Hi, we run promotions in shopping centres and at trade fairs, and I want a robot of our own for it: a promotional exhibition robot that rolls about among visitors, talks, looks at them, waves both arms and plays videos. Our own workshop team will build 20 a year and look after them on site with hand tools. Aim for about €9,000 each in parts and outside work, and any tooling has to pay for itself inside that.

It works indoors on dry, hard floors and has to climb 1:12 ramps. Keep it under 600 mm wide, 650 mm long and 1.4 m high with the arms down, and under 80 kg. At least 0.4 m/s, please. On a level floor, a 70 N push at the top of the body mustn't lift a wheel. It needs an eight-hour show day on 24 V, at about 100 W while it drives and talks, and a recharge from a 230 V socket by opening time next day. The arms carry nothing, but should swing forward at least 80°. The head should turn at least 80° to each side, and look up at adults. People will grab both, so they have to give way unharmed. If it runs into someone, from any side, it stops. It also needs an emergency stop, and letting that go mustn't restart it.

Use the 18.5-inch touch monitors we stock, upright: 256 x 432 x 28 mm, VESA 100 with M4. The computer is a standard mini-ITX board. We have a general workshop with a paint booth, and the usual trade suppliers: foundries, moulders, laminators, gear cutters, machine shops, sheet-metal and plastics firms, printing bureaus, spring makers, electronics assemblers and sign makers.

The designer's answer:

**What decides the design**

I budget 62 kg, but the pieces add up to about 71 kg, so I use 697 N for every load. On a 1:12 ramp the slope pulls 697 x 0.083 = 58 N, and rolling resistance at 2% adds 14 N: 36 N for each of two driven tyres. The other hard cases are the 70 N push at the top of the body, and the same 70 N sideways on a fingertip.

**1. Two driven wheels in the middle, four castors at the corners**

With the driven wheels on the centre line, the robot turns on the spot in a circle of about 700 mm. A driven axle at one end would swing the other end into visitors.

Rigidly mounted wheels would hang in the air at the foot of a ramp. The castors stand 396 apart, so the gap under the middle is 198/12/2 = 8 mm. Each drive therefore trails on a sprung steel arm with 9 mm of travel each way. The spring gives about 40 N, which is 40 x 168/118 = 57 N at the tyre. The drive's own weight adds about 33 N, so the tyre presses with 90 N.

The arm's pivot is 43 above the floor and 118 ahead of the wheel, so the tyre's pull changes its load by 43/118 = 0.36 of itself. With friction of 0.8, the worse direction still grips with 0.8 x 90/(1 + 0.8 x 0.36) = 56 N, against the 36 N needed.

**2. Low lead batteries as ballast**

Two 12 V, 36 Ah sealed lead batteries weigh 21 kg together and stand 49 mm above the floor, before and behind the motors. Lithium would be lighter, but it costs more and takes away ballast where I want it. The cost aim settles it.

The castors carry 697 - 180 = 517 N. With the castors trailing inward, their half track is 178 - 24 = 154 mm. Two of them lift at 517 x 0.154 = 80 N m, a push of 81 N at 977 mm. A diagonal push is worse: one castor is unloaded once the load's centre lies 178 x 198/266 = 132 mm off the castors' middle. With 24 of that lost to the trail, this takes 517 x 0.108 = 56 N m, or 57 N. The robot then still stands on the other three.

**3. A welded frame carries, and the shell only covers**

The base is a 3 mm S235 deck with rails of 20 mm square tube. Four posts of 20 x 20 x 2 tube rise from it to a 4.76 mm shoulder plate. A sideways push of 81 N puts 20 N on each post and about 6.6 N m at its joints, or under 10 MPa.

Laminated or moulded shells would need a mould for each half, which 20 a year hardly repay. I use flat facets instead: 4 mm ABS sheet, laser-cut, bent hot over simple forms and cemented to side formers. The arm covers, hands and head shells are curved and small, so they are printed in PA12 without tooling. Of the curved covers, only the tinted acrylic face needs a forming tool.

**4. Wheel drives**

- Motor: brushless, 24 V, 60 W, 50:1, giving 8 N m at 60 rpm. The ramp needs 36 x 0.08 = 2.9 N m.
- Speed: a 160 mm wheel at 60 rpm gives 0.50 m/s.
- Brake: 0.15 x 50 = 7.5 N m at the wheel. Holding on the ramp takes 2.3 N m.
- Bearings: the axle runs in its own two 6004 bearings, so the gearbox gives only torque. The dished wheel brings the tyre's middle to 21 mm from the outer bearing's. At the full 122 N that bearing carries 122 x 53/32 = 202 N.

**5. Arms that yield**

The arm weighs about 1.3 kg and reaches 470 mm. Held level it needs about 1.3 x 9.81 x 0.235 = 3.0 N m. A worm motor of 3.5 N m drives a 30:45 gear pair: 3.5 x 1.5, less losses, is 4.8 N m at 40°/s. The worm holds the arm without a brake.

A worm can't be pushed back, so a friction clutch sits behind it. It slips near 2 x 0.3 x 830 N x 10 mm = 5 N m, about 11 N at the fingertip besides the arm's weight. The angle sensor is on the arm's side of the clutch, so a slip loses no position.

The clutch doesn't help against a sideways push. There, 70 N x 0.47 m = 33 N m reaches the 12 mm shaft:
- 220 MPa at its 11.5 mm circlip groove, which is why it is quenched and tempered 42CrMo4
- about 1 kN on each 6001 bearing, against a static rating of about 2.4 kN
- about 100 MPa in the 16 x 2.5 aluminium tube inside the arm where it enters the hub, and a little more at its pin hole

The elbow is rigid and the arms have no wires.

**6. Head on two catalogue servos**

Each servo stalls at 3.2 N m and drives through a slip clutch set to 1.6 N m, so a grabbed head slips before the servo's gears suffer. That is 1.6/0.135 = 12 N at the side of the head.

- Pan: 1 N m available. Bringing the head up to 90°/s in 0.2 s takes about 0.1 N m. The neck turns in two 6905 bearings.
- Tilt: 1.1 N m available. The head's weight asks about 0.3 N m, and a friction brake that holds it without power adds 0.4 N m. Two 698 bearings carry the head.

**7. Power, stopping and cables**

The batteries feed a 30 A fuse, an isolator and the power board. Either of two latching stop buttons, wired in series, drops two drive relays and closes the wheel brakes, while the computer stays on. Only a separate reset button starts the drives again. One stop button is at the back. Someone in front would have to reach round a moving robot for it, so the other is on the front, between the infrared sensors and 0.8 m above the floor.

Eight ultrasonic sensors look ahead and behind, and two infrared ones ahead. Contact strips lie 0.6 mm behind the front and rear doors, in the stop loop. On the flanks, only the wheel current shows a touch.

An arm held forward would meet a person before the front door does. At 25° its fingertip is 200 x 0.423 + 272 x 0.574 + 12 = 253 mm ahead of the shoulder, and the door is 295 mm ahead. Beyond that angle the joint board locks the wheel drives, by its own lead to the drive board, so the robot waves standing still. A broken lead locks them too.

Five circuit boards sit on the back of one aluminium tray, the computer and converters on its front. Looms follow the posts. Four leads pass up the neck's 16 mm bore and bend on the tilt axis. A fan rated at 64 m³/h draws the heat out at the top of the back.

**Making, at 20 a year**

- Steel and aluminium sheet: laser-cut and folded. The frames' tubes are sawn and welded, then the frames are painted.
- Housings, hubs and shafts: turned, with jigs for the hole patterns. Gears are hobbed.
- Flat covers, except the steel rear panel: ABS, laser-cut or routed, bent hot where needed, painted.
- Curved covers and the small bezels: PA12 powder printing. The monitor's bezel is routed from ABS, and the face is formed.
- Bought: motors, servos, wheels, castors, bearings, batteries, charger, screens, computer, sensors and switches.

**Assembly and service**

1. Weld and coat both frames. Pin the wheel drives under the deck and bolt on the castors.
2. Fit the fuse, isolator, battery trays and sensor bars, then lower the base cover.
3. Build the shoulders, pan unit and charger into the body frame, and bolt it to the deck from below.
4. Fit the electronics tray, monitor and harness.
5. Lower the body shell. Fit side panels, rear panel and hatch.
6. Fit the neck's collar and bellows and the head, then the arms.
7. Slide in the batteries. Each needs a door and a gate removed, two screws each, with the robot on its wheels. Then prove the stop circuit, with each button, and the drive lock.

**Check against the brief**

- Size: met as drawn. 530 wide over the arms, 575 long over the isolator key, about 1,250 high at the worst tilt. Whether the larger base and the flank edges fit together within 600 x 650 mm must still be checked.
- Mass under 80 kg: met by estimate at 71 kg, to be weighed. It is 9 kg over my budget. The 40 Ah batteries add at least 21 x 4/36 = 2 kg, and the larger base, arm hinges, neck joint and flank edges add more, so the limit must be checked again with them.
- Speed: met, 0.50 m/s.
- Ramp: met by calculation, 56 N of grip for 36 N. At its foot, with the wheel 8 mm down and pressed by only about 63 N, it is 39 N for 22 N. Dusty floors are to be tested.
- Push of 70 N: missed. Straight from the side it takes 81 N to lift a wheel, but on a diagonal one castor lifts at about 57 N. The robot doesn't tip at 70 N. The castors must stand further out, to give more than 70 x 977/517 = 132 mm after the trail instead of 108, which asks for a larger base and more travel in the drives.
- Eight hours on 24 V: met by estimate at a mean of 80 W, 27 Ah of about 31 usable. Missed at a steady 100 W, which would take 33 Ah. The batteries must grow to 40 Ah (36 x 33.3/31 = 39), which costs weight, wider bays, new places for the posts' foot bolts and an hour more on the charger. That gives 40 x 31/36 = 34 Ah for 33, so a full day at 100 W must prove it. All this is for new batteries: worn to 80%, the larger ones give 34 x 0.8 = 27 Ah, so a still larger size or an early replacement must be settled before release.
- Recharge: 36 Ah at 4 A takes 9 hours, and 40 Ah takes 10, plus the final stage. I expect 16 at most, to be tested. An eight-hour day leaves just 24 - 8 = 16, so this isn't shown yet: the final stage must be timed, and a stronger charger fitted if it runs over.
- Arms 90° forward, head 90° to each side and 50° up: met.
- Giving way: met in the driven directions by calculation, as far as the end stops. Against a stop, 70 N at the fingertip puts 33/0.0225 = 1,470 N on the shoulder's buffer; the stops of arms and head must still be calculated for such a pull. Missed sideways: pushed that way, an arm doesn't yield, and its 70 N case is to be tested. The arm hub needs a sprung hinge that gives sideways; its release force and its room beside the body have to be worked out. The head can't yield sideways either, and needs a sprung joint at the neck. The shoulder clutch has little margin over its 4.8 N m drive and must be set on test.
- Stopping on contact: front and rear by the strips, to be tested, and so is the lock that keeps the robot standing while an arm is out. Missed on the flanks, which have no contact switch and are the weak spot. Both flanks, and the slanted corners that sweep widest in a turn, need contact edges in the stop loop, standing out past the arms but within 600 mm. At the back, the isolator key stands 292 - 280 = 12 mm out of the door and can meet someone before the strips close, so it must be sunk behind the door's face.
- Emergency stop without restart: provided at the back and on the front, to be tested with each button.
- Monitor and computer: met, on VESA 100 and the mini-ITX holes.
- Cost: not costed. Lead batteries, hobby servos and shells without moulds serve it. Quotes for 20, with the face's forming tool and the bending forms shared among them, must be added up against the €9,000 before release.
- Service on site with hand tools: provided for batteries, arms and covers, which screws hold. Changing a wheel drive under the base cover is to be tried.

Two more points stay open: the monitor's middle is only 530 mm high, so adults stoop to touch it, and the loudspeakers face backward. I have yet to ask you whether both will do; if not, the screen must go higher and the loudspeakers to the front.

I haven't yet drawn the castors' new places, the arm hinges, neck joint, flank edges, sunk isolator key or larger batteries into the model below. All of them hold up its release.

design.py (build123d, millimetres) builds the pieces and their assembly, and ends with product, the parts list, where each made piece names the folder of its shop programs. Its other words: bodies: what moves as one, the first standing still; joins: how the copies of a body hold; joints: a tree, each at 0 in the pose drawn; stops: copies that meet at the end of a range; loops: pins that close a linkage; couples: gears, screws, belts and cables; rolls: how it runs on the floor; springs: their two ends; cables: drawn only; order: each copy with the way it comes from, and how far; show: about six seconds of the product at work; along: threaded on before the wire is fixed; yearly: how many are made in a year; spec: the ratings, loads, sizes and flows of such a product; drives: what moves each axis; tools: tool points with their payload. Part 1 of 6:

FILE: design.py
import functools
import math
from collections import namedtuple

from build123d import *


# A bent sheet: the corners of one face in a plane, its thickness (to the right of their way) and the inside radius
Fold = namedtuple("Fold", "plane corners t r")
RivetNut = namedtuple("RivetNut", "d hole head rim length thread")  # what is screwed on stands on its rim
FOOTED = (Align.CENTER, Align.CENTER, Align.MIN)
HANGING = (Align.CENTER, Align.CENTER, Align.MAX)
BOTH = (1, -1)

# Stock
SKIN = 4
HEAVY, PLATE, SHEET, LIGHT = 4.76, 3.04, 2.28, 1.9
TUBE, TUBE_WALL, BRACE_WALL, TUBE_R = 20, 2, 1.5, 2.5
PRINT_WALL, PRINT_PLAY = 2.5, 0.3
GLUE = 0.1
CLEAR = {3: 3.4, 4: 4.5, 5: 5.5, 6: 6.6, 8: 9}
LEAD_IN = 0.5
SEAT_PLAY, JOURNAL_PRESS, SHAFT_PLAY, RELIEF = 0.01, 0.01, 0.02, 0.2  # outer rings slide in H7; inner rings are pressed on k5, on a shaft that is thinner between and beyond its seats
NUT_M4, NUT_M5, DECK_NUT = RivetNut(4, 6, 9, 1, 11, 4.5), RivetNut(5, 7, 10, 1, 13, 5.5), RivetNut(5, 7, 10, 1, 15.5, 5.5)
DOWEL, DOWEL_L, BUFFER_D, BUFFER_L, PIN_PRESS = 8, 24, 12, 8, 0.02  # an end stop: a hardened dowel in a polyurethane sleeve
DOWEL_SEAT = DOWEL - PIN_PRESS
LIMITER, LIMITER_HOLE = (7, 5.4, SKIN), 7.2  # a metal sleeve takes the clamp of each M5 screw off the ABS
WIDE_WASHER, WASHER_M6 = (12, 4.3, 1), (12, 6.4, 1.6)  # ISO 7093 M4, ISO 7089

# Base cover
BASE_BOTTOM, BASE_TOP = 40, 303
BASE_X, BASE_Y = 212, 280
POD_X, POD_Y, POD_TOP = 259, 200, 238
BASE_FORMER_T, BASE_FORMER_BAND = 8, 22
BASE_OPENING = (250, 470)  # under the body
SLOT_X, SLOT_W, SLOT_H = 122, 108, 21
COVER_SCREW_X, COVER_SCREW_Z = 97, 288
POD_SLOPE = (BASE_TOP - POD_TOP) / (POD_X - BASE_X)
POD_END = math.degrees(math.atan2(POD_X - BASE_X, BASE_Y - POD_Y))
POD_START = 0.6  # the wall's ends are bevelled to lie flat on the former, and keep a blunt edge
POD_CORNER = (BASE_X + POD_START * math.sin(math.radians(POD_END)), BASE_Y - POD_START * math.cos(math.radians(POD_END)))
LID_FOOT = SKIN * math.hypot(1, 1 / POD_SLOPE)
LID_SECTION = [(BASE_X, BASE_TOP), (POD_X, POD_TOP), (POD_X - LID_FOOT, POD_TOP), (BASE_X, BASE_TOP - LID_FOOT * POD_SLOPE)]
LID_FRAME = Plane(((BASE_X + POD_X) / 2, 0, (BASE_TOP + POD_TOP) / 2), x_dir=(0, 1, 0), z_dir=(-POD_SLOPE, 0, -1)).location
BASE_PROFILE = [(-BASE_Y, BASE_BOTTOM), (-BASE_Y, BASE_TOP), (BASE_Y, BASE_TOP), (BASE_Y, BASE_BOTTOM)]
DOOR_SEAM, DOOR_PLAY, DOOR_MAGNET_X = 256, 0.5, 120  # the front and the rear come off for the batteries
DOOR = Fold(Plane.YZ, [(DOOR_SEAM + DOOR_PLAY, BASE_TOP), *BASE_PROFILE[2:]], SKIN, SKIN)
POD_WALL = Fold(Plane.XY, [POD_CORNER, (POD_X, POD_Y), (POD_X, -POD_Y), (POD_CORNER[0], -POD_CORNER[1])], SKIN, SKIN)
STAY_Y, STAY_SCREW_X, STAY_END, STAY_WIDTHS, STAY_PILOT = 140, 206, 8, (24, 60), 3  # two stays tie each pod to the deck

# Base frame
DECK_Z, DECK_X, DECK_Y = 130, 190, 270
LOBE_X, LOBE_YS = 219, (126, 236)  # four lobes take the castors' outer bolts and the stays
DECK_TOP = DECK_Z + PLATE
RAIL_X, MID_RAIL_Y = 178, 54
UPRIGHT_Y = DECK_Y - TUBE / 2
RAIL_Z = DECK_TOP + TUBE / 2
CROSS_RAIL_L = 2 * RAIL_X - TUBE
TOP_DECK_Z, TOP_DECK_W, TOP_DECK_LIP, TOP_DECK_OPENING = BASE_TOP - SKIN - NUT_M5.rim, 2 * DECK_X, 25, (270, 496)
TOP_DECK_WAIST = (172, 460)
UPRIGHT_L = TOP_DECK_Z - SHEET - DECK_TOP - TUBE
TOP_DECK_Y = BASE_Y - SKIN - NUT_M5.rim
TOP_DECK = Fold(Plane.YZ, [(-TOP_DECK_Y, -TOP_DECK_LIP), (-TOP_DECK_Y, 0), (TOP_DECK_Y, 0), (TOP_DECK_Y, -TOP_DECK_LIP)], SHEET, SHEET)
MOTOR_CABLE_WAY, DECK_BUSH_HOLE = (270, 70), 20
DECK_CABLE_WAYS = [(x * 110, y * 235) for x in BOTH for y in BOTH]

# Batteries (U1 case), which slide out at the front and the rear, and supply
BATTERY, BATTERY_STOP_Y, BATTERY_PLAY, BAY_FLARE = (130, 195, 165), 69, 3, 5
BATTERY_Y, TRAY_Z, MAT_T = BATTERY_STOP_Y + BATTERY[1] / 2, 44, 3
BATTERY_Z = TRAY_Z + SHEET + MAT_T
BATTERY_TOP = BATTERY_Z + BATTERY[2]
TERMINAL_X, TERMINAL_Y, TERMINAL_D, TERMINAL_H = 40, 75, 16, 10  # both posts stand on one long side, one near each end
TRAY_X, TRAY_FLANGE_X, TRAY_L, TRAY_SCREW_X, TRAY_SCREW_YS = BATTERY[0] / 2 + BATTERY_PLAY, 92, 190, 82, (-28, 82)
PAD, PAD_T, PAD_SQUEEZE, PAD_Z = (80, 30), 10, 3, 197
HOLD_X, HOOK_W, HOOK_REACH, HOOK_LEAD = -20, 60, 25, (14, 8)  # hook and hold-down lie beside the posts' way
TRAY_TOP = DECK_Z - DECK_NUT.rim
TRAY_H, HOOK_Y, HOOK_H = TRAY_TOP - TRAY_Z, MID_RAIL_Y + TUBE / 2, BATTERY_TOP + BATTERY_PLAY + SHEET - DECK_TOP
BATTERY_TRAY = Fold(Plane.XZ, [(-TRAY_FLANGE_X, 0), (-TRAY_X, 0), (-TRAY_X, SHEET - TRAY_H), (TRAY_X, SHEET - TRAY_H), (TRAY_X, 0), (TRAY_FLANGE_X, 0)], SHEET, SHEET)
BATTERY_STRAP = Fold(Plane.YZ, [(0, 0), (0, HOOK_H), (HOOK_REACH, HOOK_H), (HOOK_REACH + HOOK_LEAD[0], HOOK_H + HOOK_LEAD[1])], SHEET, SHEET)
GATE_Y, GATE_BOTTOM, GATE_TOP, GATE_SCREW_Z, GATE_SETTING = DECK_Y + NUT_M4.rim, 182, BATTERY_TOP + PAD_T - PAD_SQUEEZE, 200, 6
GATE_LIP, GATE_TONGUE = 14, 42
BATTERY_GATE = Fold(Plane.YZ, [(GATE_Y, GATE_BOTTOM), (GATE_Y, GATE_TOP), (GATE_Y - GATE_TONGUE, GATE_TOP)], LIGHT, LIGHT)
CHARGER, CHARGER_PITCH = (140, 36, 80), 156
ISOLATOR_X, ISOLATOR_Y, ISOLATOR_Z, ISOLATOR_D, ISOLATOR_PITCH, ISOLATOR_GRIP, ISOLATOR_WAY = 133, 262, 250, 28, 46, (8, 28, 15), 36
FUSE_AT, FUSE_PITCH = (123, 180), 60
EARTH_AT = (133, 100)

# Wheel drives and castors
WHEEL_D, WHEEL_W, WHEEL_BORE, WHEEL_HUB_L, WHEEL_DISH = 160, 40, 15, 25, 12
DRIVE_X = 160
MOTOR_D, MOTOR_GEAR, MOTOR_CAN, MOTOR_BRAKE, MOTOR_ENCODER = 56, 58, 54, 22, 16
MOTOR_SHAFT, MOTOR_SHAFT_L, MOTOR_BOSS, MOTOR_BOSS_L, MOTOR_PCD = 12, 32, 25, 7, 44
MOTOR_KEY, MOTOR_KEY_Z, MOTOR_KEYWAYS = 4, 20, (2.5, 1.8)  # DIN 6885: depth in the shaft, and in the hub
HOUSING_BOLTS = [(x * 27, y * 14) for x in BOTH for y in BOTH]
WHEEL_BEARING = (20, 42, 12, 27)  # 6004: bore, outside, width, inner ring
BORE_CLIP_42 = (44.5, 1.75, 1.85, 5.9)  # DIN 472: groove, thickness, groove width, lug
WHEEL_SEATS, WHEEL_FLANGE_D, WHEEL_FLANGE_T, WHEEL_HOUSING_D, WHEEL_HOUSING_L = (4, 36), 70, 6, 52, 54
WHEEL_CLIP_Z = WHEEL_SEATS[1] + WHEEL_BEARING[2]
AXLE_START, AXLE_COLLAR, AXLE_SHOULDER, AXLE_END, AXLE_BORE_L, CHIP_HOLE, CHIP_HOLE_Z = 3, 29, 55, 79.5, 28, 6, 27
KEY, KEY_L, KEY_Z, KEYWAY_DEPTH = 5, 20, 67.5, 3  # DIN 6885
CASTOR_X, CASTOR_Y = RAIL_X, 198
CASTOR_D, CASTOR_W, CASTOR_H, CASTOR_TRAIL, CASTOR_HUB, CASTOR_T = 75, 25, 100, 24, 32, 2.5
CASTOR_PLATE, CASTOR_HOLES, CASTOR_RACE, CASTOR_CROWN = (77, 67), (61.5, 51.5), 50, 11.5

# Suspension: the four castors carry three quarters of the robot, and each drive trails on a sprung arm that presses its wheel down with 90 N.
# The pivot lies low, so the tyre's pull changes that load by only 0.36 of itself, and the tyre slips before a castor lifts.
# From the wheel's axis, x runs to the rear, y up and z outward. The wheel drops 9 until the horn meets its bumper, and rises 9 until the crown does
SWING_PIVOT, SWING_EYE_R, SWING_FLOOR, SWING_W, SWING_FLOOR_W, SWING_RANGE = (-118, -37), 14, -56, 45, 32.5, (-4.4, 4.4)
SWING_NOSE, SWING_TAIL = SWING_PIVOT[0] - SWING_EYE_R, 66
SWING_WEB = [(SWING_NOSE, SWING_FLOOR), (SWING_TAIL, SWING_FLOOR), (SWING_TAIL, -40), (25, 24), (-25, 24), (SWING_NOSE, -22)]
SWING_WINDOW_AT, SWING_WINDOW_D = (-62, -19), 36
CROWN_R, SWING_HORN, SWING_HORN_R, BUMPER = 36, (-156, 35.3), 7, (20, 5)
BUMPER_YS = (0, -150)
DECK_RISE = DECK_Z - WHEEL_D / 2
SWING_ARM = Fold(Plane.ZY, [(HEAVY, DECK_RISE), (HEAVY, SWING_FLOOR), (-SWING_W, SWING_FLOOR), (-SWING_W, DECK_RISE)], HEAVY, 5)
SWING_PIN, SWING_PIN_L, SWING_PIN_HEAD, SHAFT_CLIP_10 = 10, 63, (14, 2), (9.6, 1, 1.1, 3.3)  # DIN 471
SWING_BUSH, SWING_BUSH_L, SWING_BUSH_FLANGE, SWING_PLAY = 12, 7, (18, 1), 0.25
HANGER_W, HANGER_SHIFT, HANGER_R, HANGER_TAB, HANGER_HOLE = 60, 16, 13, 20, SWING_PIN + 0.1
HANGER_OFFSET = SWING_BUSH_FLANGE[1] + SWING_PLAY + PLATE / 2
HANGER_ZS = (HEAVY + HANGER_OFFSET, -SWING_W - HANGER_OFFSET)
SWING_GRIP = HANGER_ZS[0] - HANGER_ZS[1] + PLATE + 0.2
SPRING_AT, SPRING_D, SPRING_WIRE, SPRING_COILS, SPRING_FREE = (DRIVE_X - 19, 50), 28, 2.5, 14, 125
SPRING_Z = WHEEL_D / 2 + SWING_FLOOR + HEAVY
SPRING_L = DECK_Z - SPRING_Z

# Range sensors, contact strips and underglow
BAR_X, BAR_BOTTOM, BAR_TOP, BAR_SILL, BAR_SCREW_Z = 200, 29, 173, 46, 163
SONAR_Z, SONAR_D, SONAR_PITCH, SONAR_BOARD, SLEEVE_T = 51, 16, 26, (45, 20), 5
SONAR_XS = [x * (SLOT_X + dx * SLOT_W / 4) for x in BOTH for dx in BOTH]
TAPE, TAPE_LEAD_X = (390, 10, 2.5), 193
STRIP, STRIP_Z, STRIP_LEAD_Z, STRIP_LEAD_HOLE = (14, 100, 2.5), 116, 156, 8  # a door that meets something bends onto these, 0.6 behind it

# Body shell: its side view from the front foot over the top to the rear foot
BODY_TOP, BODY_X, LEAN = 977, 175, 3.3
PROFILE = [(-257, 304), (-161, 745), (-143, 776), (-174, 838), (-130, BODY_TOP), (138, BODY_TOP), (212, 800), (205, 620), (268, 304)]
SKIN_R, TOP_SEAM, SEAM_STRIP = 8, (100, BODY_TOP), (236, 40)
FRONT_SKIN = Fold(Plane.YZ, PROFILE[:5] + [TOP_SEAM], SKIN, SKIN_R)
REAR_SKIN = Fold(Plane.YZ, [TOP_SEAM] + PROFILE[5:], SKIN, SKIN_R)
FORMER_T, FORMER_CHAMFER, FORMER_LAND, FORMER_BAND, FORMER_R = 12, 11, 13, 27, 5
FORMER_SPIGOT, FORMER_SPIGOT_INSET, FORMER_FOOT = 3, SKIN + 0.3, 0.2  # the skins lie round this step
SHOULDER_HOLE, NECK_HOLE, SIDE_PLAY = 66, 43, 0.5
CATCH, KEEPER, CATCH_POCKET, CATCH_FLATS = (10, 3), (9, 4.3, 0.8), 10.2, (0, 3, 4, 5, 7)  # magnets behind the side panels
CATCH_Z = FORMER_T - SKIN - KEEPER[2] - CATCH[1]
SHELL_SCREW_Y, SHELL_SCREW_PITCH, SHELL_SCREW_V = 20, 312, 15
SHELL_RAIL_L, SHELL_RAIL_H, SHELL_RAIL_SCREW_X = 340, 30, 150
SHELL_RAIL_X = BODY_X - SKIN - NUT_M5.rim
SHELL_RAIL = Fold(Plane.XZ, [(SHELL_RAIL_X - SHELL_RAIL_H * math.tan(math.radians(LEAN)), SHELL_RAIL_H), (SHELL_RAIL_X, 0), (138, 0)], SHEET, SHEET)
SHELL_RAIL_SCREWS = [(SHELL_RAIL_SCREW_X, y) for y in (-140, 0, 140)]
WINDOW, WINDOW_S, WINDOW_R = (243, 423), 231, 3
BEZEL_T, BEZEL_FLANGE, BEZEL_BAND, BEZEL_CHAMFER, GASKET_T, BEZEL_PLAY = 8, 5, 5, 4, 3, 0.4
SCREEN, SCREEN_PICTURE, SCREEN_DEPTH, VESA = (256, 432, 28), (230, 410), 10, 100  # 18.5 inch, VESA 100
CHEST_WINDOW, CHEST_S, CHEST_PICTURE, CHEST_SCREWS = (168, 100), 74, (154, 86), (180, 84)  # 7 inch
CHEST_DISPLAY = (165, 100, 9)
IR_WINDOW, IR_X, IR_S, IR_LENS, IR_PITCH, IR_DEPTH = (72, 27), 86, 42, 14, 44, 9
HATCH, HATCH_OPENING, HATCH_S, HATCH_SCREWS = (244, 270), (200, 230), 165, (222, 180)
PANEL, PANEL_OPENING, PANEL_S, PANEL_SCREWS = (260, 150), (218, 124), 90, (240, 90)
TAB = (18, 30)
FAN, FAN_T, FAN_PITCH, FAN_S = 80, 25, 71.5, 96  # draws the air out at the top of the back; it enters at the base and the hatch
SPEAKER, SPEAKER_PITCH, SPEAKERS_AT = 66, 53, [(x * 72, 20) for x in BOTH]
STOP_AT, INLET_AT, USB_AT, SWITCH_AT, PANEL_EARTH_AT = (0, 28), (0, -38), (-84, -38), (86, -38), (0, -6)
BUTTONS, BUTTON_D = {"reset": (45, -38), "brake release": (-45, -38)}, 16
INLET_HOLE, INLET_PITCH, USB_HOLE, USB_PITCH, SWITCH_HOLE = (27.5, 32), 40, (17, 10), 30, (28.7, 22)  # IEC 60320 C14 with fuse, USB A, rocker switch

# Body frame
POST_X, POST_Y, FOOT, FOOT_BOLT = 100, 85, (32, 56), 27
POST_Z = DECK_TOP + HEAVY
SHOULDER_PLATE, SHOULDER_PLATE_TOP = (228, 198), 933
SHOULDER_PLATE_Z = SHOULDER_PLATE_TOP - HEAVY
PAN_CABLE_WAY, PAN_CABLE_Y = (40, 24), 54
POST_L = SHOULDER_PLATE_Z - POST_Z
CROSS_TUBE_L, CROSS_TUBE_ZS = 2 * POST_X - TUBE, (265, SHOULDER_PLATE_Z - TUBE / 2)
SIDE_TUBE_L, SIDE_TUBE_ZS = 2 * POST_Y - TUBE, (265, 660)
SCREEN_BRACKET_H, SCREEN_BRACKET_REACH, SCREEN_SCREW_ZS = 140, 110, (475, 550)
POST_SIDE, SCREEN_SETTING = POST_X + TUBE / 2 + NUT_M5.rim, 6
SCREEN_BRACKET = Fold(Plane.XZ, [(-POST_SIDE - SHEET, -SCREEN_BRACKET_REACH), (-POST_SIDE - SHEET, 0), (POST_SIDE + SHEET, 0), (POST_SIDE + SHEET, -SCREEN_BRACKET_REACH)], SHEET, SHEET)

# Electronics tray: boards on its back, computer and modules on its front
RACK, RACK_Z, RACK_SCREW_YS = (220, 440), 540, (-205, 0, 205)
BOARD_T, BOARD_INSET, STANDOFF_H = 1.6, 5, 8
BOARDS = {  # size and middle on the tray
    "Power board": ((180, 120), (0, -155)),
    "Drive board": ((160, 100), (0, -40)),
    "Joint board": ((160, 70), (0, 55)),
    "Sensor board": ((90, 70), (-35, 140)),
    "Light board": ((62, 70), (49, 140)),
}
PLUGS = {  # the middle of each socket on its board
    "Power board": {"battery": (-68, -51), "charger": (-36, -51), "converter": (18, -53), "computer": (34, -53), "monitor": (45, -53), "chest": (55, -53), "amplifier": (64, -53), "fan": (73, -53),
                    "drives": (-68, 51), "joints": (-48, 50), "servos": (-28, 50), "loop": (14, 51), "panel": (37, 51), "lights": (59, 51), "sensors": (74, 51),
                    **{f"strip {n + 1}": (60 + 16 * (n % 2), 41 - 8 * (n // 2)) for n in range(4)}},
    "Drive board": {"supply": (0, -32), "left motor": (-45, -40), "right motor": (45, -40), "left encoder": (-45, 41), "right encoder": (45, 41), "left brake": (-22, 41), "right brake": (22, 41), "loop": (0, 35), "lock": (33, 41)},
    "Joint board": {"supply": (-55, -25), "servo supply": (55, -25), "lock": (33, -25), "left motor": (-60, 24), "right motor": (-40, 24), "left angle": (-18, 25), "right angle": (18, 25), "pan": (38, 25), "tilt": (58, 25)},
    "Sensor board": {"supply": (22, -26), "left infrared": (-22, -26), "right infrared": (-4, -26), **{f"sonar {n + 1}": (16 * (n % 4) - 24, 28 - 10 * (n // 4)) for n in range(8)}},
    "Light board": {"supply": (0, -29), "eyes": (0, 29), **{f"tape {n + 1}": (14 * n - 21, 18) for n in range(4)}},
    "Eye board": {"in": (0, 14), "out": (0, 4)},
}
CONTROLLERS = {"Drive board": [(-77, 22), (77, 22)], "Joint board": [(77, 0)], "Sensor board": [(-42, -4)], "Light board": [(28, -12)]}  # the mouth of each one's USB socket
COMPUTER, COMPUTER_Y = 170, 72
COMPUTER_HOLES = [(COMPUTER / 2 - x, y - COMPUTER / 2) for x, y in ((6.35, 10.16), (163.83, 33.02), (6.35, 165.1), (163.83, 165.1))]  # mini-ITX, from the corner at its ports
MODULE_PITCH = 64
MODULES = {  # size and middle on the tray
    "Computer converter": ((74, 52, 32), (-44, -165)),
    "Servo converter": ((60, 52, 22), (44, -165)),
    "Amplifier": ((74, 52, 22), (-44, -55)),
    "USB hub": ((60, 52, 16), (44, -55)),
}
RACK_CABLE_WAY, RACK_CABLE_WAYS = (60, 24), [(x * 50, 198) for x in BOTH]

# Shoulders: z of a unit runs outward from the cheek's outer face
SHOULDER_Y, SHOULDER_Z, CHEEK_X = 15, 872, 61
SHOULDER_RANGE = (-20, 90)
PILOT, PILOT_H, PILOT_PLAY = 25, 2, 0.05
CHEEK_W, CHEEK_RISE = 104, SHOULDER_PLATE_Z - SHOULDER_Z
CHEEK = Fold(Plane.ZY, [(-HEAVY, -102), (-HEAVY, CHEEK_RISE), (38, CHEEK_RISE)], HEAVY, 5)
CHEEK_SCREWS = [(x * 32, 24) for x in BOTH]
SHOULDER_MODULE, PINION_TEETH, GEAR_TEETH, GEAR_W, BACKLASH = 1.5, 30, 45, 8, 0.1
GEAR_CENTRES = SHOULDER_MODULE * (PINION_TEETH + GEAR_TEETH) / 2
PINION_HUB, PINION_HUB_L = 20, 9
WORM_BOX, WORM_END, WORM_MOTOR, WORM_MOTOR_L, WORM_SHAFT, WORM_OUT = (58, 40, 33), 18, 31.5, 52, 8, 15
WORM_HOLES = [(x, y * 15) for x in (13, -35) for y in BOTH]
SHOULDER_BEARING = (12, 28, 8, 17.1)  # 6001
BORE_CLIP_28, SHAFT_CLIP_12 = (29.4, 1.2, 1.3, 4.8), (11.5, 1, 1.1, 3.3)  # DIN 472, DIN 471
SHOULDER_SEATS, SHOULDER_HOUSING_D, SHOULDER_HOUSING_L, SHOULDER_BOLT_R = (3, 35.5), 60, 47, 21
SHOULDER_CLIP_Z = SHOULDER_SEATS[1] + SHOULDER_BEARING[2]
BUFFER_R, BUFFER_ANGLE, BUFFER_MIDDLE = 22.5, 93, 36  # the hub's lug meets a buffer about 5 degrees past each end of the range
CLUTCH_D, CLUTCH_FACE, FRICTION_T, DISC_H = 28, -9, 2, 1.1
GEAR_Z = CLUTCH_FACE - FRICTION_T - GEAR_W
PRESSURE_Z = GEAR_Z - FRICTION_T - SHEET
SHAFT_START, SHAFT_FLAT, SHAFT_END, SHAFT_PIN_Z = -33, 5, 73, 53
MAGNET_SPIGOT, MAGNET_HOLDER = (6, 2.5), (10, 6.5)  # keeps the magnet 4 off the steel shaft
PIN_D, PIN_L = 4, 30
SENSOR_POST_X, SENSOR_POST_L, ANGLE_SENSOR, ANGLE_SENSOR_PITCH = 43, 45, (24, 24, 8.5), 16
SENSOR_STRIP_Z = -HEAVY - SENSOR_POST_L

# Arms
ARM_ROOT_X, ARM_X, ELBOW_DROP, ELBOW_BEND, FOREARM_L, HAND_TURN = 149, 215, 200, 10, 166, 45
HUB_D, HUB_START, HUB_END, HUB_FLANGE_D, HUB_FLANGE_T, HUB_SCREW_R, HUB_SLOT_L = 30, 49, 164, 56, 6, 22, 7
STOP_LUG_W, STOP_LUG_T, STOP_LUG_ROOT, STOP_LUG_R = 12, 7, 31, 5
HUB_SEAT, HUB_SPINE_Z = ARM_ROOT_X - CHEEK_X, ARM_X - CHEEK_X
SPINE_D, SPINE_WALL, SPINE_R, SPINE_OVER, SPINE_IN_HAND = 16, 2.5, 64, 9, 70
ARM_PIN, ARM_PIN_WAY, GUIDE_D, GUIDE_TOP = (8, 6.5, 24), 50, 21, -60  # a hollow spring pin locks the spine in the hub; it is driven on into the hub to free the spine
HAND_SCREW_Z, HAND_SEAT, HAND_NUT_Y, SPIGOT_D, PEG_Y = -57, 17, 13, 40, 24
PLUG_D, PLUG_THROAT, PLUG_X, PLUG_SEAT, PLUG_BARB, PLUG_RAMP = 16, 13, 90, 96, 0.35, 30  # closes the way to the arm screw
# Rows of a sculpted body: place along it, its two extents across, and how full the section is (2: an ellipse)
UPPER_ARM = [(-199, 26, 106, -40, 40, 2), (-192, 23, 109, -43, 43, 2), (-170, 21, 111, -45, 45, 2), (-130, 17, 114, -48, 48, 2), (-90, 11, 116, -51, 51, 2), (-60, 0, 116, -53, 53, 2),
             (-30, -22, 112, -54, 54, 2.1), (0, -36, 103, -52, 52, 2.2), (25, -42, 87, -46, 46, 2.2), (42, -42, 65, -36, 36, 2.2), (52, -38, 38, -23, 23, 2.1), (56, -28, 8, -9, 9, 2)]
FOREARM = [(-180, -33, 33, -65, 2, 2.3), (-125, -36, 36, -59, 15, 2.3), (-85, -40, 40, -55, 28, 2.3), (-50, -44, 44, -51, 42, 2.2), (-25, -45, 45, -47, 49, 2.2), (-9, -43, 43, -43, 46, 2.1), (-1, -38, 38, -38, 39, 2)]
HAND = [(-106, 16, 9), (-100, 21, 13), (-80, 27, 17), (-53, 33, 21), (-49, 37, 29), (-42, 41, 33), (-30, 44, 35), (-8, 39, 34), (0, 35, 32)]  # z, half width, half thickness

# Neck: z of the pan unit rises from the shoulder plate
PAN, TILT, TILT_Z = 10, 15, 1100
PAN_BEARING = (25, 42, 9, 30.5)  # 6905
SHAFT_CLIP_25 = (23.9, 1.2, 1.3, 4.4)  # DIN 471
PAN_SEATS, PAN_HOUSING_D, PAN_PILOT, PAN_BOLT_R = (2.5, 25), 64, 40, 27
PAN_HOUSING_L = BODY_TOP - SKIN - SHOULDER_PLATE_TOP
PAN_CLIP_Z = PAN_SEATS[1] + PAN_BEARING[2]
NECK_D, NECK_BORE, NECK_START, NECK_SCREW_R, YOKE_DROP = 32, 16, -27, 12, 26
NECK_WAIST, NECK_WAIST_TOP = 28, PAN_HOUSING_L + 12  # room above the housing's mouth to close the circlip round the neck
NECK_END = TILT_Z - YOKE_DROP - SHOULDER_PLATE_TOP
NECK_MODULE, NECK_TEETH, NECK_GEAR_W, NECK_HUB, NECK_HUB_L, NECK_GEAR_Z = 1, 44, 7, 36, 13, -25.5
SERVO_CASE, SERVO_EARS, SERVO_EAR_T, SERVO_UP, SERVO_DOWN, SERVO_AXIS = (40.4, 20), 54.5, 2.5, 10, 26.7, 10.1
SERVO_MIDDLE = SERVO_AXIS - SERVO_CASE[0] / 2
SERVO_HOLES = [(SERVO_MIDDLE + x * 24.75, y * 5) for x in BOTH for y in BOTH]
HORN_D, HORN_T, HORN_FACE, HORN_R = 20, 3, 17, 7
# Each servo drives through a slip clutch: 180 N on two linings of 13 mean radius pass 1.6 N m, half of what stalls it. z rises from the horn's face
SLIP_WASHER, SLIP_SPRING, SLIP_HUB_D, SLIP_FLANGE_T, SLIP_RECESS, HORN_WAY = (32, 20.2, 2), (28, 20.4, 6.5), 20, 3, 1, 6
SLIP_Z = SLIP_FLANGE_T + SLIP_WASHER[2]
SLIP_WASHER_ZS = (SLIP_FLANGE_T, SLIP_Z + HEAVY)
SLIP_SPRING_Z = SLIP_WASHER_ZS[1] + SLIP_WASHER[2]
SLIP_HUB_L, SLIP_BORE = SLIP_SPRING_Z + SLIP_SPRING[2], SLIP_HUB_D + 0.1
PAN_PIN_D, PAN_PIN_L, PAN_PIN_START, PAN_BUFFER_R, PAN_BUFFER_ANGLE = 6, 30, 8.5, 38, 109  # the pin meets a buffer 5 degrees past each end of the range
COLLAR_D, COLLAR_H, COLLAR_R, COLLAR_SPIGOT, COLLAR_BORE, COLLAR_SEAT = 66, 19, 6, 44, 36, 10
BELLOWS = [(21.5, 0), (21.5, 5), (35, 15), (35, 17), (20, 27), (29, 36), (29, 38), (16.4, 44), (16.4, 47)]  # its inside: radius, height

# Head: the origin lies on the tilt axis, the face looks along -y
HEAD_Z, HEAD_RIM, HEAD_SEAM = 48, -45, -20
FACE_T = 2.2
FACE = [(-73, 12, 9, 2), (-71, 48, 35, 2.2), (-65, 88, 64, 2.5), (-56, 115, 83, 2.8), (HEAD_RIM, 131, 95, 3), (-40, 136, 99, 3)]  # y, half width, half height, fullness
SKULL = [(HEAD_RIM, 131, 95, 3), (-37, 134, 98, 3), (HEAD_SEAM, 135, 99, 3), (-5, 133, 97, 3), (12, 125, 91, 2.9), (32, 107, 78, 2.8), (52, 74, 53, 2.5), (63, 42, 30, 2.2), (66, 14, 10, 2)]
EYE, EYE_CORNER, EYE_R, EYE_X, EYE_Z = (54, 62), (18, 21), 3, 61, 72
PUPIL_D, PUPIL_RISE, PUPIL_WALL, LENS_BACK, EYE_SHOULDER, FACE_LIP = 13, 9, 1.5, -48, 2, 2
CAMERA_Z, CAMERA_HOLE, CAMERA_PITCH = 58, 8, 28
MIC_AT, MIC_D, MIC_H, MIC_SEAT = (-46, -33), 9.7, 4.5, -44
TILT_LIMITS, TILT_OVERRUN = (-20, 50), 2
YOKE_X, YOKE_W, YOKE_TAB_W, YOKE_BACK, YOKE_HORN_R = 23, 32, 26, 26.5, 9
# One pin in the yoke's horn is the stop of both ends, and the anchor of the servo's lever; its angle runs backward from upright
TILT_PIN_R, TILT_PIN_ANGLE, TILT_PIN_L, TILT_PIN_HOLE, TILT_BUFFER = 40, 35, 40, 6.1, (14, 8, 8)
YOKE = Fold(Plane.XZ, [(YOKE_X, TILT_PIN_R + YOKE_HORN_R), (YOKE_X, -YOKE_DROP), (-YOKE_X, -YOKE_DROP), (-YOKE_X, YOKE_W)], PLATE, PLATE)
CRADLE_X, CRADLE_Y, CRADLE_BACK, CRADLE_ZS, NOTCH_R = 31, -30, 48, (-16, 44), 31
CRADLE = Fold(Plane.XY, [(CRADLE_X, CRADLE_BACK), (CRADLE_X, CRADLE_Y), (-CRADLE_X, CRADLE_Y), (-CRADLE_X, CRADLE_BACK)], PLATE, PLATE)
CRADLE_LEG = [(CRADLE_Y, CRADLE_ZS[0]), (27, CRADLE_ZS[0]), (CRADLE_BACK, 8), (CRADLE_BACK, 14), (-4, CRADLE_ZS[1]), (CRADLE_Y, CRADLE_ZS[1])]
CRADLE_SCREWS = [(x * 20, z) for x in BOTH for z in (6, 30)]
# The head turns on a bearing in each leg of the cradle: the right one's flange locates it, and the left one's outer ring floats
TILT_BEARING, TILT_FLANGE, PIVOT_SPACER_D = (8, 19, 6, 11.5), (22, 1.5), 14  # 698 and F698
TILT_SEATS, PIVOT_HOLE = (TILT_BEARING[1] + SEAT_PLAY, TILT_BEARING[1] - JOURNAL_PRESS), TILT_BEARING[0] + 0.02
PIVOT_SPACER_L, PIVOT_LS, PIVOT_THREAD = CRADLE_X - PLATE - TILT_FLANGE[1] - YOKE_X, (12, 25), (2.6, 11)  # ISO 7379
PIVOT_END = PIVOT_SPACER_L + TILT_BEARING[2]
TILT_SPRING, BRAKE_FLANGE_T = (26, 20.4, 7), 3.5  # a friction brake of 0.4 N m holds the head when the servo has no power
BRAKE_Z = CRADLE_X - YOKE_X
BRAKE_END = BRAKE_Z + 2 * SLIP_WASHER[2] + TILT_SPRING[2] + BRAKE_FLANGE_T
SERVO_POSTS, SERVO_POST_L = [(-20, 7), (-18, -11), (22, -8)], 40
SERVO_PLATE = [(-26, -21), (12, -21), (28, -13), (28, -2), (15, 41), (-15, 41), (-26, 12)]
SERVO_PLATE_X, LEVER_W, LEVER_L = CRADLE_X + SERVO_POST_L, 24, TILT_PIN_R + 6
SHIELD_W, SHIELD_FRONT_R, SHIELD_REAR_R, SHIELD_SPAN, SHIELD_SLEEVE, SHIELD_PLAY = 38, 56, 45, 100, 37, 2  # shuts the slot under the head
SHIELD_SCREWS = [(s * 8, 21.5) for s in BOTH]
HEAD_PLATE, HEAD_PLATE_Z = (230, 112), 51
HEAD_PLATE_Y = CRADLE_Y - PLATE
FRONT_SCREWS = [(x * 109, HEAD_Z + z * 42) for x in BOTH for z in BOTH]
BACK_SCREWS = [(s * x, z) for s in BOTH for x, z in ((82, 84), (96, 40))]
EYE_BOARD, EYE_BOARD_HOLES = (56, 64), [(-s * 23, s * 27) for s in BOTH]
EYE_SCREWS = [(s * EYE_X + x, EYE_Z + z) for s in BOTH for x, z in EYE_BOARD_HOLES]

# Screws: head diameter and height, hexagon key and pitch by thread
CAP_HEADS = {3: (5.5, 3), 4: (7, 4), 5: (8.5, 5), 6: (10, 6), 8: (13, 8)}
BUTTON_HEADS = {3: (5.7, 1.65), 4: (7.6, 2.2), 5: (9.5, 2.75), 6: (10.5, 3.3), 8: (14, 4.4)}
PAN_HEADS = {2.9: (5.5, 2.4), 3: (5.6, 2.4), 3.9: (7.4, 3.2)}
KEY_SIZES = {3: 2, 4: 2.5, 5: 3, 6: 4, 8: 5}
PITCHES = {3: 0.5, 4: 0.7, 5: 0.8, 6: 1, 8: 1.25}


# ---------------------------------------------------------------- outlines and frames

def polar(r, angle):
    return r * math.cos(math.radians(angle)), r * math.sin(math.radians(angle))


def ring_of(r, count, start=0):
    return [polar(r, start + k * 360 / count) for k in range(count)]


def corners_of(size, middle=(0, 0)):
    return [(middle[0] + x * size[0] / 2, middle[1] + y * size[1] / 2) for x in BOTH for y in BOTH]


def grown(size, by):
    return size[0] + 2 * by, size[1] + 2 * by


def turns(corners):
    """The angle by which a line of corners turns left at each inner one."""
    ways = [math.atan2(b[1] - a[1], b[0] - a[0]) for a, b in zip(corners, corners[1:])]
    return [math.degrees(math.remainder(b - a, math.tau)) for a, b in zip(ways, ways[1:])]


def shifted(corners, by):
    """The line of corners, moved to the right of its way."""
    ways = [(Vector(b) - Vector(a)).normalized() for a, b in zip(corners, corners[1:])]
    sides = [Vector(w.Y, -w.X) for w in (ways[0], *ways, ways[-1])]
    moved = [Vector(c) + (a + b) * (by / (1 + a.dot(b))) for c, a, b in zip(corners, sides, sides[1:])]
    return [(p.X, p.Y) for p in moved]


def rounded(corners, radii):
    """A face in the XY plane through the corners, each with its own radius."""
    points, ends = [Vector(c) for c in corners], []
    for before, p, after, r in zip(points[-1:] + points, points, points[1:] + points[:1], radii):
        a, b = (before - p).normalized(), (after - p).normalized()
        half = math.acos(max(a.dot(b), -1)) / 2
        ends.append((p + a * (r / math.tan(half)), p + (a + b).normalized() * (r / math.sin(half) - r), p + b * (r / math.tan(half))) if r else (p,))
    edges = []
    for here, there in zip(ends, ends[1:] + ends[:1]):
        if len(here) > 1:
            edges.append(Edge.make_three_point_arc(*here))
        edges.append(Edge.make_line(here[-1], there[0]))
    return Face(Wire(edges))


def outline(corners):
    return rounded(corners, [0] * len(corners))


def section_of(fold):
    """The cross-section of a bent sheet."""
    near = [0, *(fold.r + fold.t * (a < 0) for a in turns(fold.corners)), 0]
    far = [0, *(fold.r + fold.t * (a > 0) for a in turns(fold.corners)), 0]
    return fold.plane * rounded(fold.corners + shifted(fold.corners, fold.t)[::-1], near + far[::-1])


def flange(fold, k, along=0):
    """A frame on the k-th flat of a bent sheet: x across, y along the flat, z out of it."""
    a, b = (fold.plane.from_local_coords(c) for c in fold.corners[k:k + 2])
    way = (b - a).normalized()
    return Location(Plane(a + way * along, fold.plane.z_dir, fold.plane.z_dir.cross(way)))


def half_section(profile):
    """A profile of (diameter, z), to be revolved about Z."""
    return Plane.XZ * outline([(d / 2, z) for d, z in profile])


def oval(u0, u1, v0, v1, fullness, count=32):
    """A closed curve between an ellipse and a rectangle."""
    points = []
    for k in range(count):
        c, s = polar(1, k * 360 / count)
        r = (abs(c) ** fullness + abs(s) ** fullness) ** (-1 / fullness)
        points.append(Vector((u0 + u1 + (u1 - u0) * r * c) / 2, (v0 + v1 + (v1 - v0) * r * s) / 2))
    return Wire([Edge.make_spline(points, periodic=True, parameters=list(range(count + 1)))])


def evenly(rows, count=20):
    """Rows at even steps, on curves that pass through the given ones and never overshoot them."""
    steps = [math.hypot(b[0] - a[0], max(abs(v - u) for u, v in zip(a[1:5], b[1:5]))) for a, b in zip(rows, rows[1:])]
    rates = [[(v - u) / h for u, v in zip(a, b)] for a, b, h in zip(rows, rows[1:], steps)]
    slopes = [rates[0], *([2 * p * q / (p + q) if p * q > 0 else 0 for p, q in zip(a, b)] for a, b in zip(rates, rates[1:])), rates[-1]]
    out = []
    for i in range(count):
        s, k = i * sum(steps) / (count - 1), 0
        while k < len(steps) - 1 and s > steps[k]:
            s, k = s - steps[k], k + 1
        t, h = s / steps[k], steps[k]
        out.append([(1 + 2 * t) * (1 - t) ** 2 * a + t * (1 - t) ** 2 * h * p + t * t * (3 - 2 * t) * b + t * t * (t - 1) * h * q for a, b, p, q in zip(rows[k], rows[k + 1], slopes[k], slopes[k + 1])])
    return out


def sculpted(rows, wall=0, plane=Plane.XY):
    """The sections of a smooth body, or of the room inside its wall."""
    rows, sections = evenly(rows), []
    for before, row, after in zip(rows[:1] + rows, rows, rows[1:] + rows[-1:]):
        flare = [(after[i] - before[i]) / (after[0] - before[0]) * (-1) ** i for i in range(1, 5)]
        mean = sum(flare) / 4
        step = wall * mean / math.hypot(1, mean)
        sizes = [row[i] - (wall * math.hypot(1, m) - m * step) * (-1) ** i for i, m in enumerate(flare, 1)]
        sections.append(Face(plane.offset(row[0] + step) * oval(*sizes, row[5])))
    return sections


def involute_teeth(module, teeth):
    """The outline of a 20 degree spur gear, with a tooth on +x."""
    pitch = module * teeth / 2
    base, root, tip = pitch * math.cos(math.radians(20)), pitch - 1.25 * module, pitch + module
    unwound = lambda r: math.tan(a := math.acos(min(base / r, 1))) - a
    half = lambda r: math.degrees((math.pi * module / 2 - BACKLASH) / (2 * pitch) + unwound(pitch) - unwound(r))
    edges = []
    for k in range(teeth):
        at = k * 360 / teeth
        up, down = ([polar(r, at + side * half(r)) for r in (root, pitch, tip)[::-side]] for side in (-1, 1))
        edges += [Edge.make_three_point_arc(*up), Edge.make_line(up[-1], down[0]), Edge.make_three_point_arc(*down), Edge.make_line(down[-1], polar(root, at + 360 / teeth - half(root)))]
    return Face(Wire(edges))


def former_line(inset):
    """The body's side view in the leaning plane of a former, so far inside the skin, with its corner radii."""
    line = shifted([(y, (z - BASE_TOP) / math.cos(math.radians(LEAN))) for y, z in PROFILE], inset)
    foot = lambda a, b: (a[0] + (b[0] - a[0]) * (FORMER_FOOT - a[1]) / (b[1] - a[1]), FORMER_FOOT)
    line = [foot(line[0], line[1]), *line[1:-1], foot(line[-1], line[-2])]
    bulge = SKIN_R + SKIN - inset if inset <= FORMER_CHAMFER else FORMER_R
    return line, [0, *(bulge if a < 0 else SKIN_R + inset for a in turns(line)), 0]


def catch_places():
    """The middle of five flats of a former's rebate."""
    line = former_line((FORMER_LAND + FORMER_BAND) / 2)[0]
    return [tuple((a + b) / 2 for a, b in zip(*line[k:k + 2])) for k in CATCH_FLATS]


def board_holes(name, middle=(0, 0)):
    w, h = grown(BOARDS[name][0], -BOARD_INSET)
    return corners_of((w, h), middle) + [(middle[0], middle[1] + s * h / 2) for s in BOTH if w > 100]


FLIP = Rot(180, 0, 0)
SIDES = [Location(), Rot(0, 0, 180)]  # left and right, or rear and front
SIDE_FRAMES = [Location(Plane((s * (BODY_X - FORMER_T), 0, BASE_TOP), (0, 1, 0), (math.cos(math.radians(LEAN)), 0, s * math.sin(math.radians(LEAN))))) for s in BOTH]
SCREEN_FRAME = flange(FRONT_SKIN, 0, WINDOW_S)
SCREEN_BACK = SCREEN_FRAME * Pos(0, 0, -SCREEN_DEPTH - SCREEN[2])
IR_FRAMES = [flange(FRONT_SKIN, 2, IR_S) * Pos(s * IR_X, 0) for s in BOTH]
FRONT_STOP_FRAME = flange(FRONT_SKIN, 2, IR_S)  # between the infrared sensors
CHEST_FRAME = flange(FRONT_SKIN, 3, CHEST_S)
PANEL_FRAME = flange(REAR_SKIN, 2, PANEL_S) * Rot(0, 0, 180)
HATCH_FRAME = flange(REAR_SKIN, 3, HATCH_S) * Rot(0, 0, 180)
VENT_FRAME = flange(REAR_SKIN, 1, FAN_S) * Rot(0, 0, 180)
RACK_FRAME = Location(Plane((0, POST_Y + TUBE / 2 + NUT_M4.rim, RACK_Z), (-1, 0, 0), (0, 1, 0)))
BAR_FRAMES = [side * Location(Plane((0, GATE_Y, 0), (-1, 0, 0), (0, 1, 0))) for side in SIDES]
DRIVE_FRAMES = [side * Location(Plane.YZ.offset(DRIVE_X)) * Pos(0, WHEEL_D / 2) for side in SIDES]
ARM_FRAMES = [Pos(0, SHOULDER_Y, SHOULDER_Z) * side for side in SIDES]
SHOULDER_FRAMES = [arm * Location(Plane.YZ.offset(CHEEK_X)) for arm in ARM_FRAMES]
WORM_FRAME = Location(Plane((0, -GEAR_CENTRES, 0), (0, 1, 0), (0, 0, -1)))
ELBOWS = [Pos(s * ARM_X, SHOULDER_Y, SHOULDER_Z - ELBOW_DROP) for s in BOTH]
BENT = Rot(-ELBOW_BEND, 0, 0)
WRIST = BENT * Pos(0, 0, -FOREARM_L)
PAN_FRAME = Pos(0, 0, SHOULDER_PLATE_TOP)
PAN_SERVO_FRAME = Pos(0, -NECK_MODULE * NECK_TEETH, SERVO_EAR_T) * FLIP
NECK_FRAME = Pos(0, 0, TILT_Z) * Rot(0, 0, PAN)
HEAD_FRAME = NECK_FRAME * Rot(-TILT, 0, 0)
TILT_SERVO_FRAME = Location(Plane((SERVO_PLATE_X + PLATE + SERVO_EAR_T, 0, 0), (0, 0, -1), (-1, 0, 0)))
FACING = Plane.XZ  # x to the robot's left, y up, z out of the face
BACKWARD = Plane((0, 0, HEAD_Z), (-1, 0, 0), (0, 1, 0))


# ---------------------------------------------------------------- base frame

def square_tube(length, wall, holes=(), nut=NUT_M4):
    """Square tube along Z from the origin, with holes for rivet nuts in its +x wall."""
    with BuildPart() as tube:
        with BuildSketch():
            RectangleRounded(TUBE, TUBE, TUBE_R)
            RectangleRounded(TUBE - 2 * wall, TUBE - 2 * wall, TUBE_R - wall, mode=Mode.SUBTRACT)
        extrude(amount=length)
        for z in holes:
            with Locations(Plane.YZ.offset(TUBE / 2) * Pos(0, z)):
                Hole(nut.hole / 2, TUBE / 2)
    return tube.part


TRAY_SCREWS = [(s * TRAY_SCREW_X, y) for s in BOTH for y in TRAY_SCREW_YS]
ISOLATOR_SCREWS = [(0, s * ISOLATOR_PITCH / 2) for s in BOTH]
FUSE_SCREWS = [(FUSE_AT[0], FUSE_AT[1] + s * FUSE_PITCH / 2) for s in BOTH]
STAY_SCREWS = [(STAY_SCREW_X, s * STAY_Y) for s in BOTH]
HANGER_XS = [s * (DRIVE_X + z) for s in BOTH for z in HANGER_ZS]


def make_deck():
    with BuildPart() as deck:
        with BuildSketch():
            RectangleRounded(2 * DECK_X, 2 * DECK_Y, 10)
            with GridLocations(0, sum(LOBE_YS), 1, 2):
                RectangleRounded(2 * LOBE_X, LOBE_YS[1] - LOBE_YS[0], 10)
            SlotOverall(*MOTOR_CABLE_WAY, mode=Mode.SUBTRACT)
            with GridLocations(0, 2 * DECK_Y, 1, 2):  # battery bays
                RectangleRounded(2 * TRAY_X, 2 * (DECK_Y - BATTERY_STOP_Y), 3, mode=Mode.SUBTRACT)
            with PolarLocations(0, 2):  # their mouths
                Polygon(*((x * (TRAY_X + flare), DECK_Y - 2 * (BAY_FLARE - flare)) for x in BOTH for flare in (0, BAY_FLARE)[::x]), align=None, mode=Mode.SUBTRACT)
            with Locations([(x, s * (BATTERY_Y + y)) for s in BOTH for x, y in TRAY_SCREWS]):
                Circle(DECK_NUT.hole / 2, mode=Mode.SUBTRACT)
            with GridLocations(2 * CASTOR_X, 2 * CASTOR_Y, 2, 2), GridLocations(*CASTOR_HOLES, 2, 2):
                Circle(CLEAR[8] / 2, mode=Mode.SUBTRACT)
            with GridLocations(2 * POST_X, 2 * (POST_Y + FOOT_BOLT), 2, 2):
                Circle(CLEAR[8] / 2, mode=Mode.SUBTRACT)
            with Locations([(x, SWING_PIVOT[0] + HANGER_SHIFT) for x in HANGER_XS]):
                Rectangle(*grown((PLATE, HANGER_TAB), 0.1), mode=Mode.SUBTRACT)
            with Locations(EARTH_AT, *FUSE_SCREWS, *((s * x, y) for s in BOTH for x, y in STAY_SCREWS)):
                Circle(CLEAR[4] / 2, mode=Mode.SUBTRACT)
            with Locations(DECK_CABLE_WAYS):
                Circle(DECK_BUSH_HOLE / 2, mode=Mode.SUBTRACT)
        extrude(amount=PLATE)
    return deck.part


def make_side_rail():
    return square_tube(2 * DECK_Y, BRACE_WALL)


def make_mid_rail():
    return square_tube(CROSS_RAIL_L, BRACE_WALL)


UPRIGHT_HOLES = [z - DECK_TOP - TUBE for z in (BAR_SCREW_Z, GATE_SCREW_Z)]


def make_upright():
    return square_tube(UPRIGHT_L, BRACE_WALL, UPRIGHT_HOLES)


def make_isolator_plate():
    with BuildPart() as plate:
        with BuildSketch():
            Rectangle(ISOLATOR_D + 16, CROSS_RAIL_L - 2 * ISOLATOR_X)
            Circle(ISOLATOR_D / 2 + 0.5, mode=Mode.SUBTRACT)
            with Locations(ISOLATOR_SCREWS):
                Circle(CLEAR[4] / 2, mode=Mode.SUBTRACT)
        extrude(amount=PLATE)
    return plate.part

def make_top_deck():
    with BuildPart() as deck:
        extrude(section_of(TOP_DECK), TOP_DECK_W / 2, both=True)
        with BuildSketch():
            RectangleRounded(*TOP_DECK_OPENING, 12)
            with GridLocations(TOP_DECK_W, 0, 2, 1):
                RectangleRounded(TOP_DECK_W - 2 * TOP_DECK_WAIST[0], TOP_DECK_WAIST[1], 12)
            with Locations([(s * x, SHELL_SCREW_Y + y) for s in BOTH for x, y in SHELL_RAIL_SCREWS]):
                Circle(NUT_M5.hole / 2)
        extrude(amount=-SHEET, mode=Mode.SUBTRACT)
        with BuildSketch(Plane.XZ):
            with Locations([(s * COVER_SCREW_X, COVER_SCREW_Z - TOP_DECK_Z) for s in BOTH]):
                Circle(NUT_M5.hole / 2)
        extrude(amount=BASE_Y, both=True, mode=Mode.SUBTRACT)
    return deck.part


def make_battery_tray():
    with BuildPart() as tray:
        extrude(section_of(BATTERY_TRAY), TRAY_L / 2, both=True)
        with Locations(TRAY_SCREWS):
            Hole(CLEAR[5] / 2, SHEET)
    return tray.part


def make_battery_strap():
    """Stands against a mid rail, and hooks over the battery's inner end."""
    with BuildPart() as strap:
        extrude(section_of(BATTERY_STRAP), HOOK_W / 2, both=True)
    return strap.part


def make_battery_gate():
    """Shuts a bay, and is the hold-down: one pad presses the battery against the deck's edge, and one under the tongue onto its tray. The slots suit the case's height."""
    with BuildPart() as gate:
        extrude(section_of(BATTERY_GATE), DECK_X, both=True)
        with BuildSketch(Plane.XZ):
            Rectangle(CROSS_RAIL_L - 4, 2 * BASE_TOP)
            with Locations((0, GATE_SCREW_Z)):  # ears
                RectangleRounded(2 * RAIL_X + TUBE, TUBE + GATE_SETTING, 4)
                with GridLocations(2 * RAIL_X, 0, 2, 1):
                    SlotCenterToCenter(GATE_SETTING, CLEAR[4], rotation=90, mode=Mode.SUBTRACT)
        extrude(amount=-BASE_Y, mode=Mode.INTERSECT)
        with BuildSketch():
            with Locations((0, GATE_Y)):
                Rectangle(2 * DECK_X, 2 * GATE_LIP)
            with Locations((HOLD_X, GATE_Y)):
                RectangleRounded(PAD[0] + 2, 2 * GATE_TONGUE, 4)
        extrude(amount=BASE_TOP, mode=Mode.INTERSECT)
    return gate.part


def make_battery_pad():
    with BuildPart() as pad:
        with BuildSketch():
            RectangleRounded(*PAD, 3)
        extrude(amount=PAD_T)
    return pad.part


def make_battery_mat():
    """The battery slides on it."""
    with BuildPart() as mat:
        with BuildSketch():
            RectangleRounded(2 * (TRAY_X - 3), TRAY_L, 5)
        extrude(amount=MAT_T)
    return mat.part


STRIP_XS = [s * SLOT_X for s in BOTH]
BAR_SCREWS, GATE_SCREWS = ([(-s * RAIL_X, z) for s in BOTH] for z in (BAR_SCREW_Z, GATE_SCREW_Z))


def make_sensor_bar():
    """Hangs from two uprights, and lets the battery pass; y is the height above the floor."""
    with BuildPart() as bar:
        with BuildSketch():
            with Locations((0, (BAR_BOTTOM + BAR_TOP) / 2)):
                RectangleRounded(2 * BAR_X, BAR_TOP - BAR_BOTTOM, 4)
            with Locations((0, BAR_TOP)):
                RectangleRounded(2 * (TRAY_X + 1), 2 * (BAR_TOP - BAR_SILL), 3, mode=Mode.SUBTRACT)
            with Locations([(x, SONAR_Z) for x in SONAR_XS]), GridLocations(SONAR_PITCH, 0, 2, 1):
                Circle(SONAR_D / 2 + 0.5, mode=Mode.SUBTRACT)
            with Locations(BAR_SCREWS):
                Circle(CLEAR[4] / 2, mode=Mode.SUBTRACT)
            with Locations([(x, STRIP_LEAD_Z) for x in STRIP_XS]):
                Circle(STRIP_LEAD_HOLE / 2, mode=Mode.SUBTRACT)
        extrude(amount=LIGHT)
    return bar.part


def make_sensor_sleeve():
    with BuildPart() as sleeve:
        with BuildSketch():
            RectangleRounded(*grown(SONAR_BOARD, 3), 3)
            with GridLocations(SONAR_PITCH, 0, 2, 1):
                Circle(SONAR_D / 2 - 0.2, mode=Mode.SUBTRACT)  # grips the transducer
        extrude(amount=SLEEVE_T)
    return sleeve.part


# ---------------------------------------------------------------- wheel drive

def make_left_swing_arm():
    eye_x, eye_y = SWING_PIVOT
    with BuildPart() as arm:
        extrude(section_of(SWING_ARM), DECK_X, both=True)
        with BuildSketch():
            Polygon(*SWING_WEB, align=None)
            Circle(CROWN_R)
            SlotCenterPoint((Vector(SWING_PIVOT) + Vector(SWING_HORN)) / 2, SWING_HORN, 2 * SWING_HORN_R)
            with Locations(SWING_WINDOW_AT):
                Circle(SWING_WINDOW_D / 2, mode=Mode.SUBTRACT)
        extrude(amount=SWING_W, both=True, mode=Mode.INTERSECT)
        with BuildSketch(Plane.XY.offset(-SWING_FLOOR_W)):  # the inner leg stands only at the pivot
            Rectangle(2 * DECK_X, 2 * DECK_Z)
            with Locations((eye_x, eye_y - SWING_EYE_R)):
                SlotCenterToCenter(2 * SWING_EYE_R, 2 * SWING_EYE_R, rotation=90, mode=Mode.SUBTRACT)
        extrude(amount=-SWING_W, mode=Mode.SUBTRACT)
        with Locations(SWING_PIVOT):
            Hole(SWING_BUSH / 2)
        with Locations(Plane.XY.offset(HEAVY)):
            Hole(MOTOR_BOSS / 2 + 0.25, HEAVY)
            with Locations(ring_of(MOTOR_PCD / 2, 4, 45)):
                CounterSinkHole(CLEAR[5] / 2, 11.2 / 2, HEAVY, 90)
            with Locations(HOUSING_BOLTS):
                Hole(4 / 2, HEAVY)
    return arm.part


def make_right_swing_arm():
    with BuildPart() as arm:
        add(make_left_swing_arm())
        mirror(about=Plane.YZ, mode=Mode.REPLACE)
    return arm.part


def make_hanger():
    """Its tab is welded into the deck; the origin is the swing arm's pivot."""
    top = DECK_RISE - SWING_PIVOT[1]
    with BuildPart() as hanger:
        with BuildSketch():
            Polygon((-HANGER_R, 0), (HANGER_R, 0), (HANGER_SHIFT + HANGER_W / 2, top), (HANGER_SHIFT - HANGER_W / 2, top), align=None)
            Circle(HANGER_R)
            with Locations((HANGER_SHIFT, top)):
                Rectangle(HANGER_TAB, 2 * PLATE)
            Circle(HANGER_HOLE / 2, mode=Mode.SUBTRACT)
        extrude(amount=PLATE / 2, both=True)
    return hanger.part


def make_spring_seat():
    """Plug-welded through its hole; it stands inside the spring's end."""
    return sleeve(SPRING_D - 2 * SPRING_WIRE - 2, 6, HEAVY)


def make_wheel_spring():
    return sleeve(SPRING_D, SPRING_D - 2 * SPRING_WIRE, SPRING_L)


def seat_bore(bearing, floor, length):
    """The bore for two bearings, from its mouth down to the floor that the first outer ring stands on."""
    return [(bearing[1] + 2 * LEAD_IN, length), (bearing[1] + SEAT_PLAY, length - LEAD_IN), (bearing[1] + SEAT_PLAY, floor)]


def clip_groove(clip, seat, z):
    return half_section([(seat, z), (clip[0], z), (clip[0], z + clip[2]), (seat, z + clip[2])])


WHEEL_HOUSING_NEAR = [(WHEEL_FLANGE_D - 1, 0), (WHEEL_FLANGE_D, LEAD_IN)]
WHEEL_HOUSING_FAR = [(WHEEL_HOUSING_D - 2, WHEEL_HOUSING_L), (WHEEL_HOUSING_D, WHEEL_HOUSING_L - 1), (WHEEL_HOUSING_D, WHEEL_FLANGE_T), (WHEEL_FLANGE_D - 1, WHEEL_FLANGE_T), (WHEEL_FLANGE_D, WHEEL_FLANGE_T - LEAD_IN)]
WHEEL_HOUSING_BORE = [*seat_bore(WHEEL_BEARING, WHEEL_SEATS[0], WHEEL_HOUSING_L), (35, WHEEL_SEATS[0]), (35, 2.5), (MOTOR_BOSS + SEAT_PLAY, 2.5), (MOTOR_BOSS + SEAT_PLAY, 0)]


def make_wheel_housing():
    """Centred on the motor's own boss, by a bore that is cut with the bearings' seats."""
    with BuildPart() as housing:
        revolve(half_section(WHEEL_HOUSING_NEAR + WHEEL_HOUSING_FAR[::-1] + WHEEL_HOUSING_BORE), Axis.Z)
        revolve(clip_groove(BORE_CLIP_42, WHEEL_BEARING[1] - 2, WHEEL_CLIP_Z), Axis.Z, mode=Mode.SUBTRACT)
        with Locations(HOUSING_BOLTS):
            Hole(CLEAR[4] / 2)
    return housing.part


AXLE_JOURNAL = WHEEL_BEARING[0] + JOURNAL_PRESS
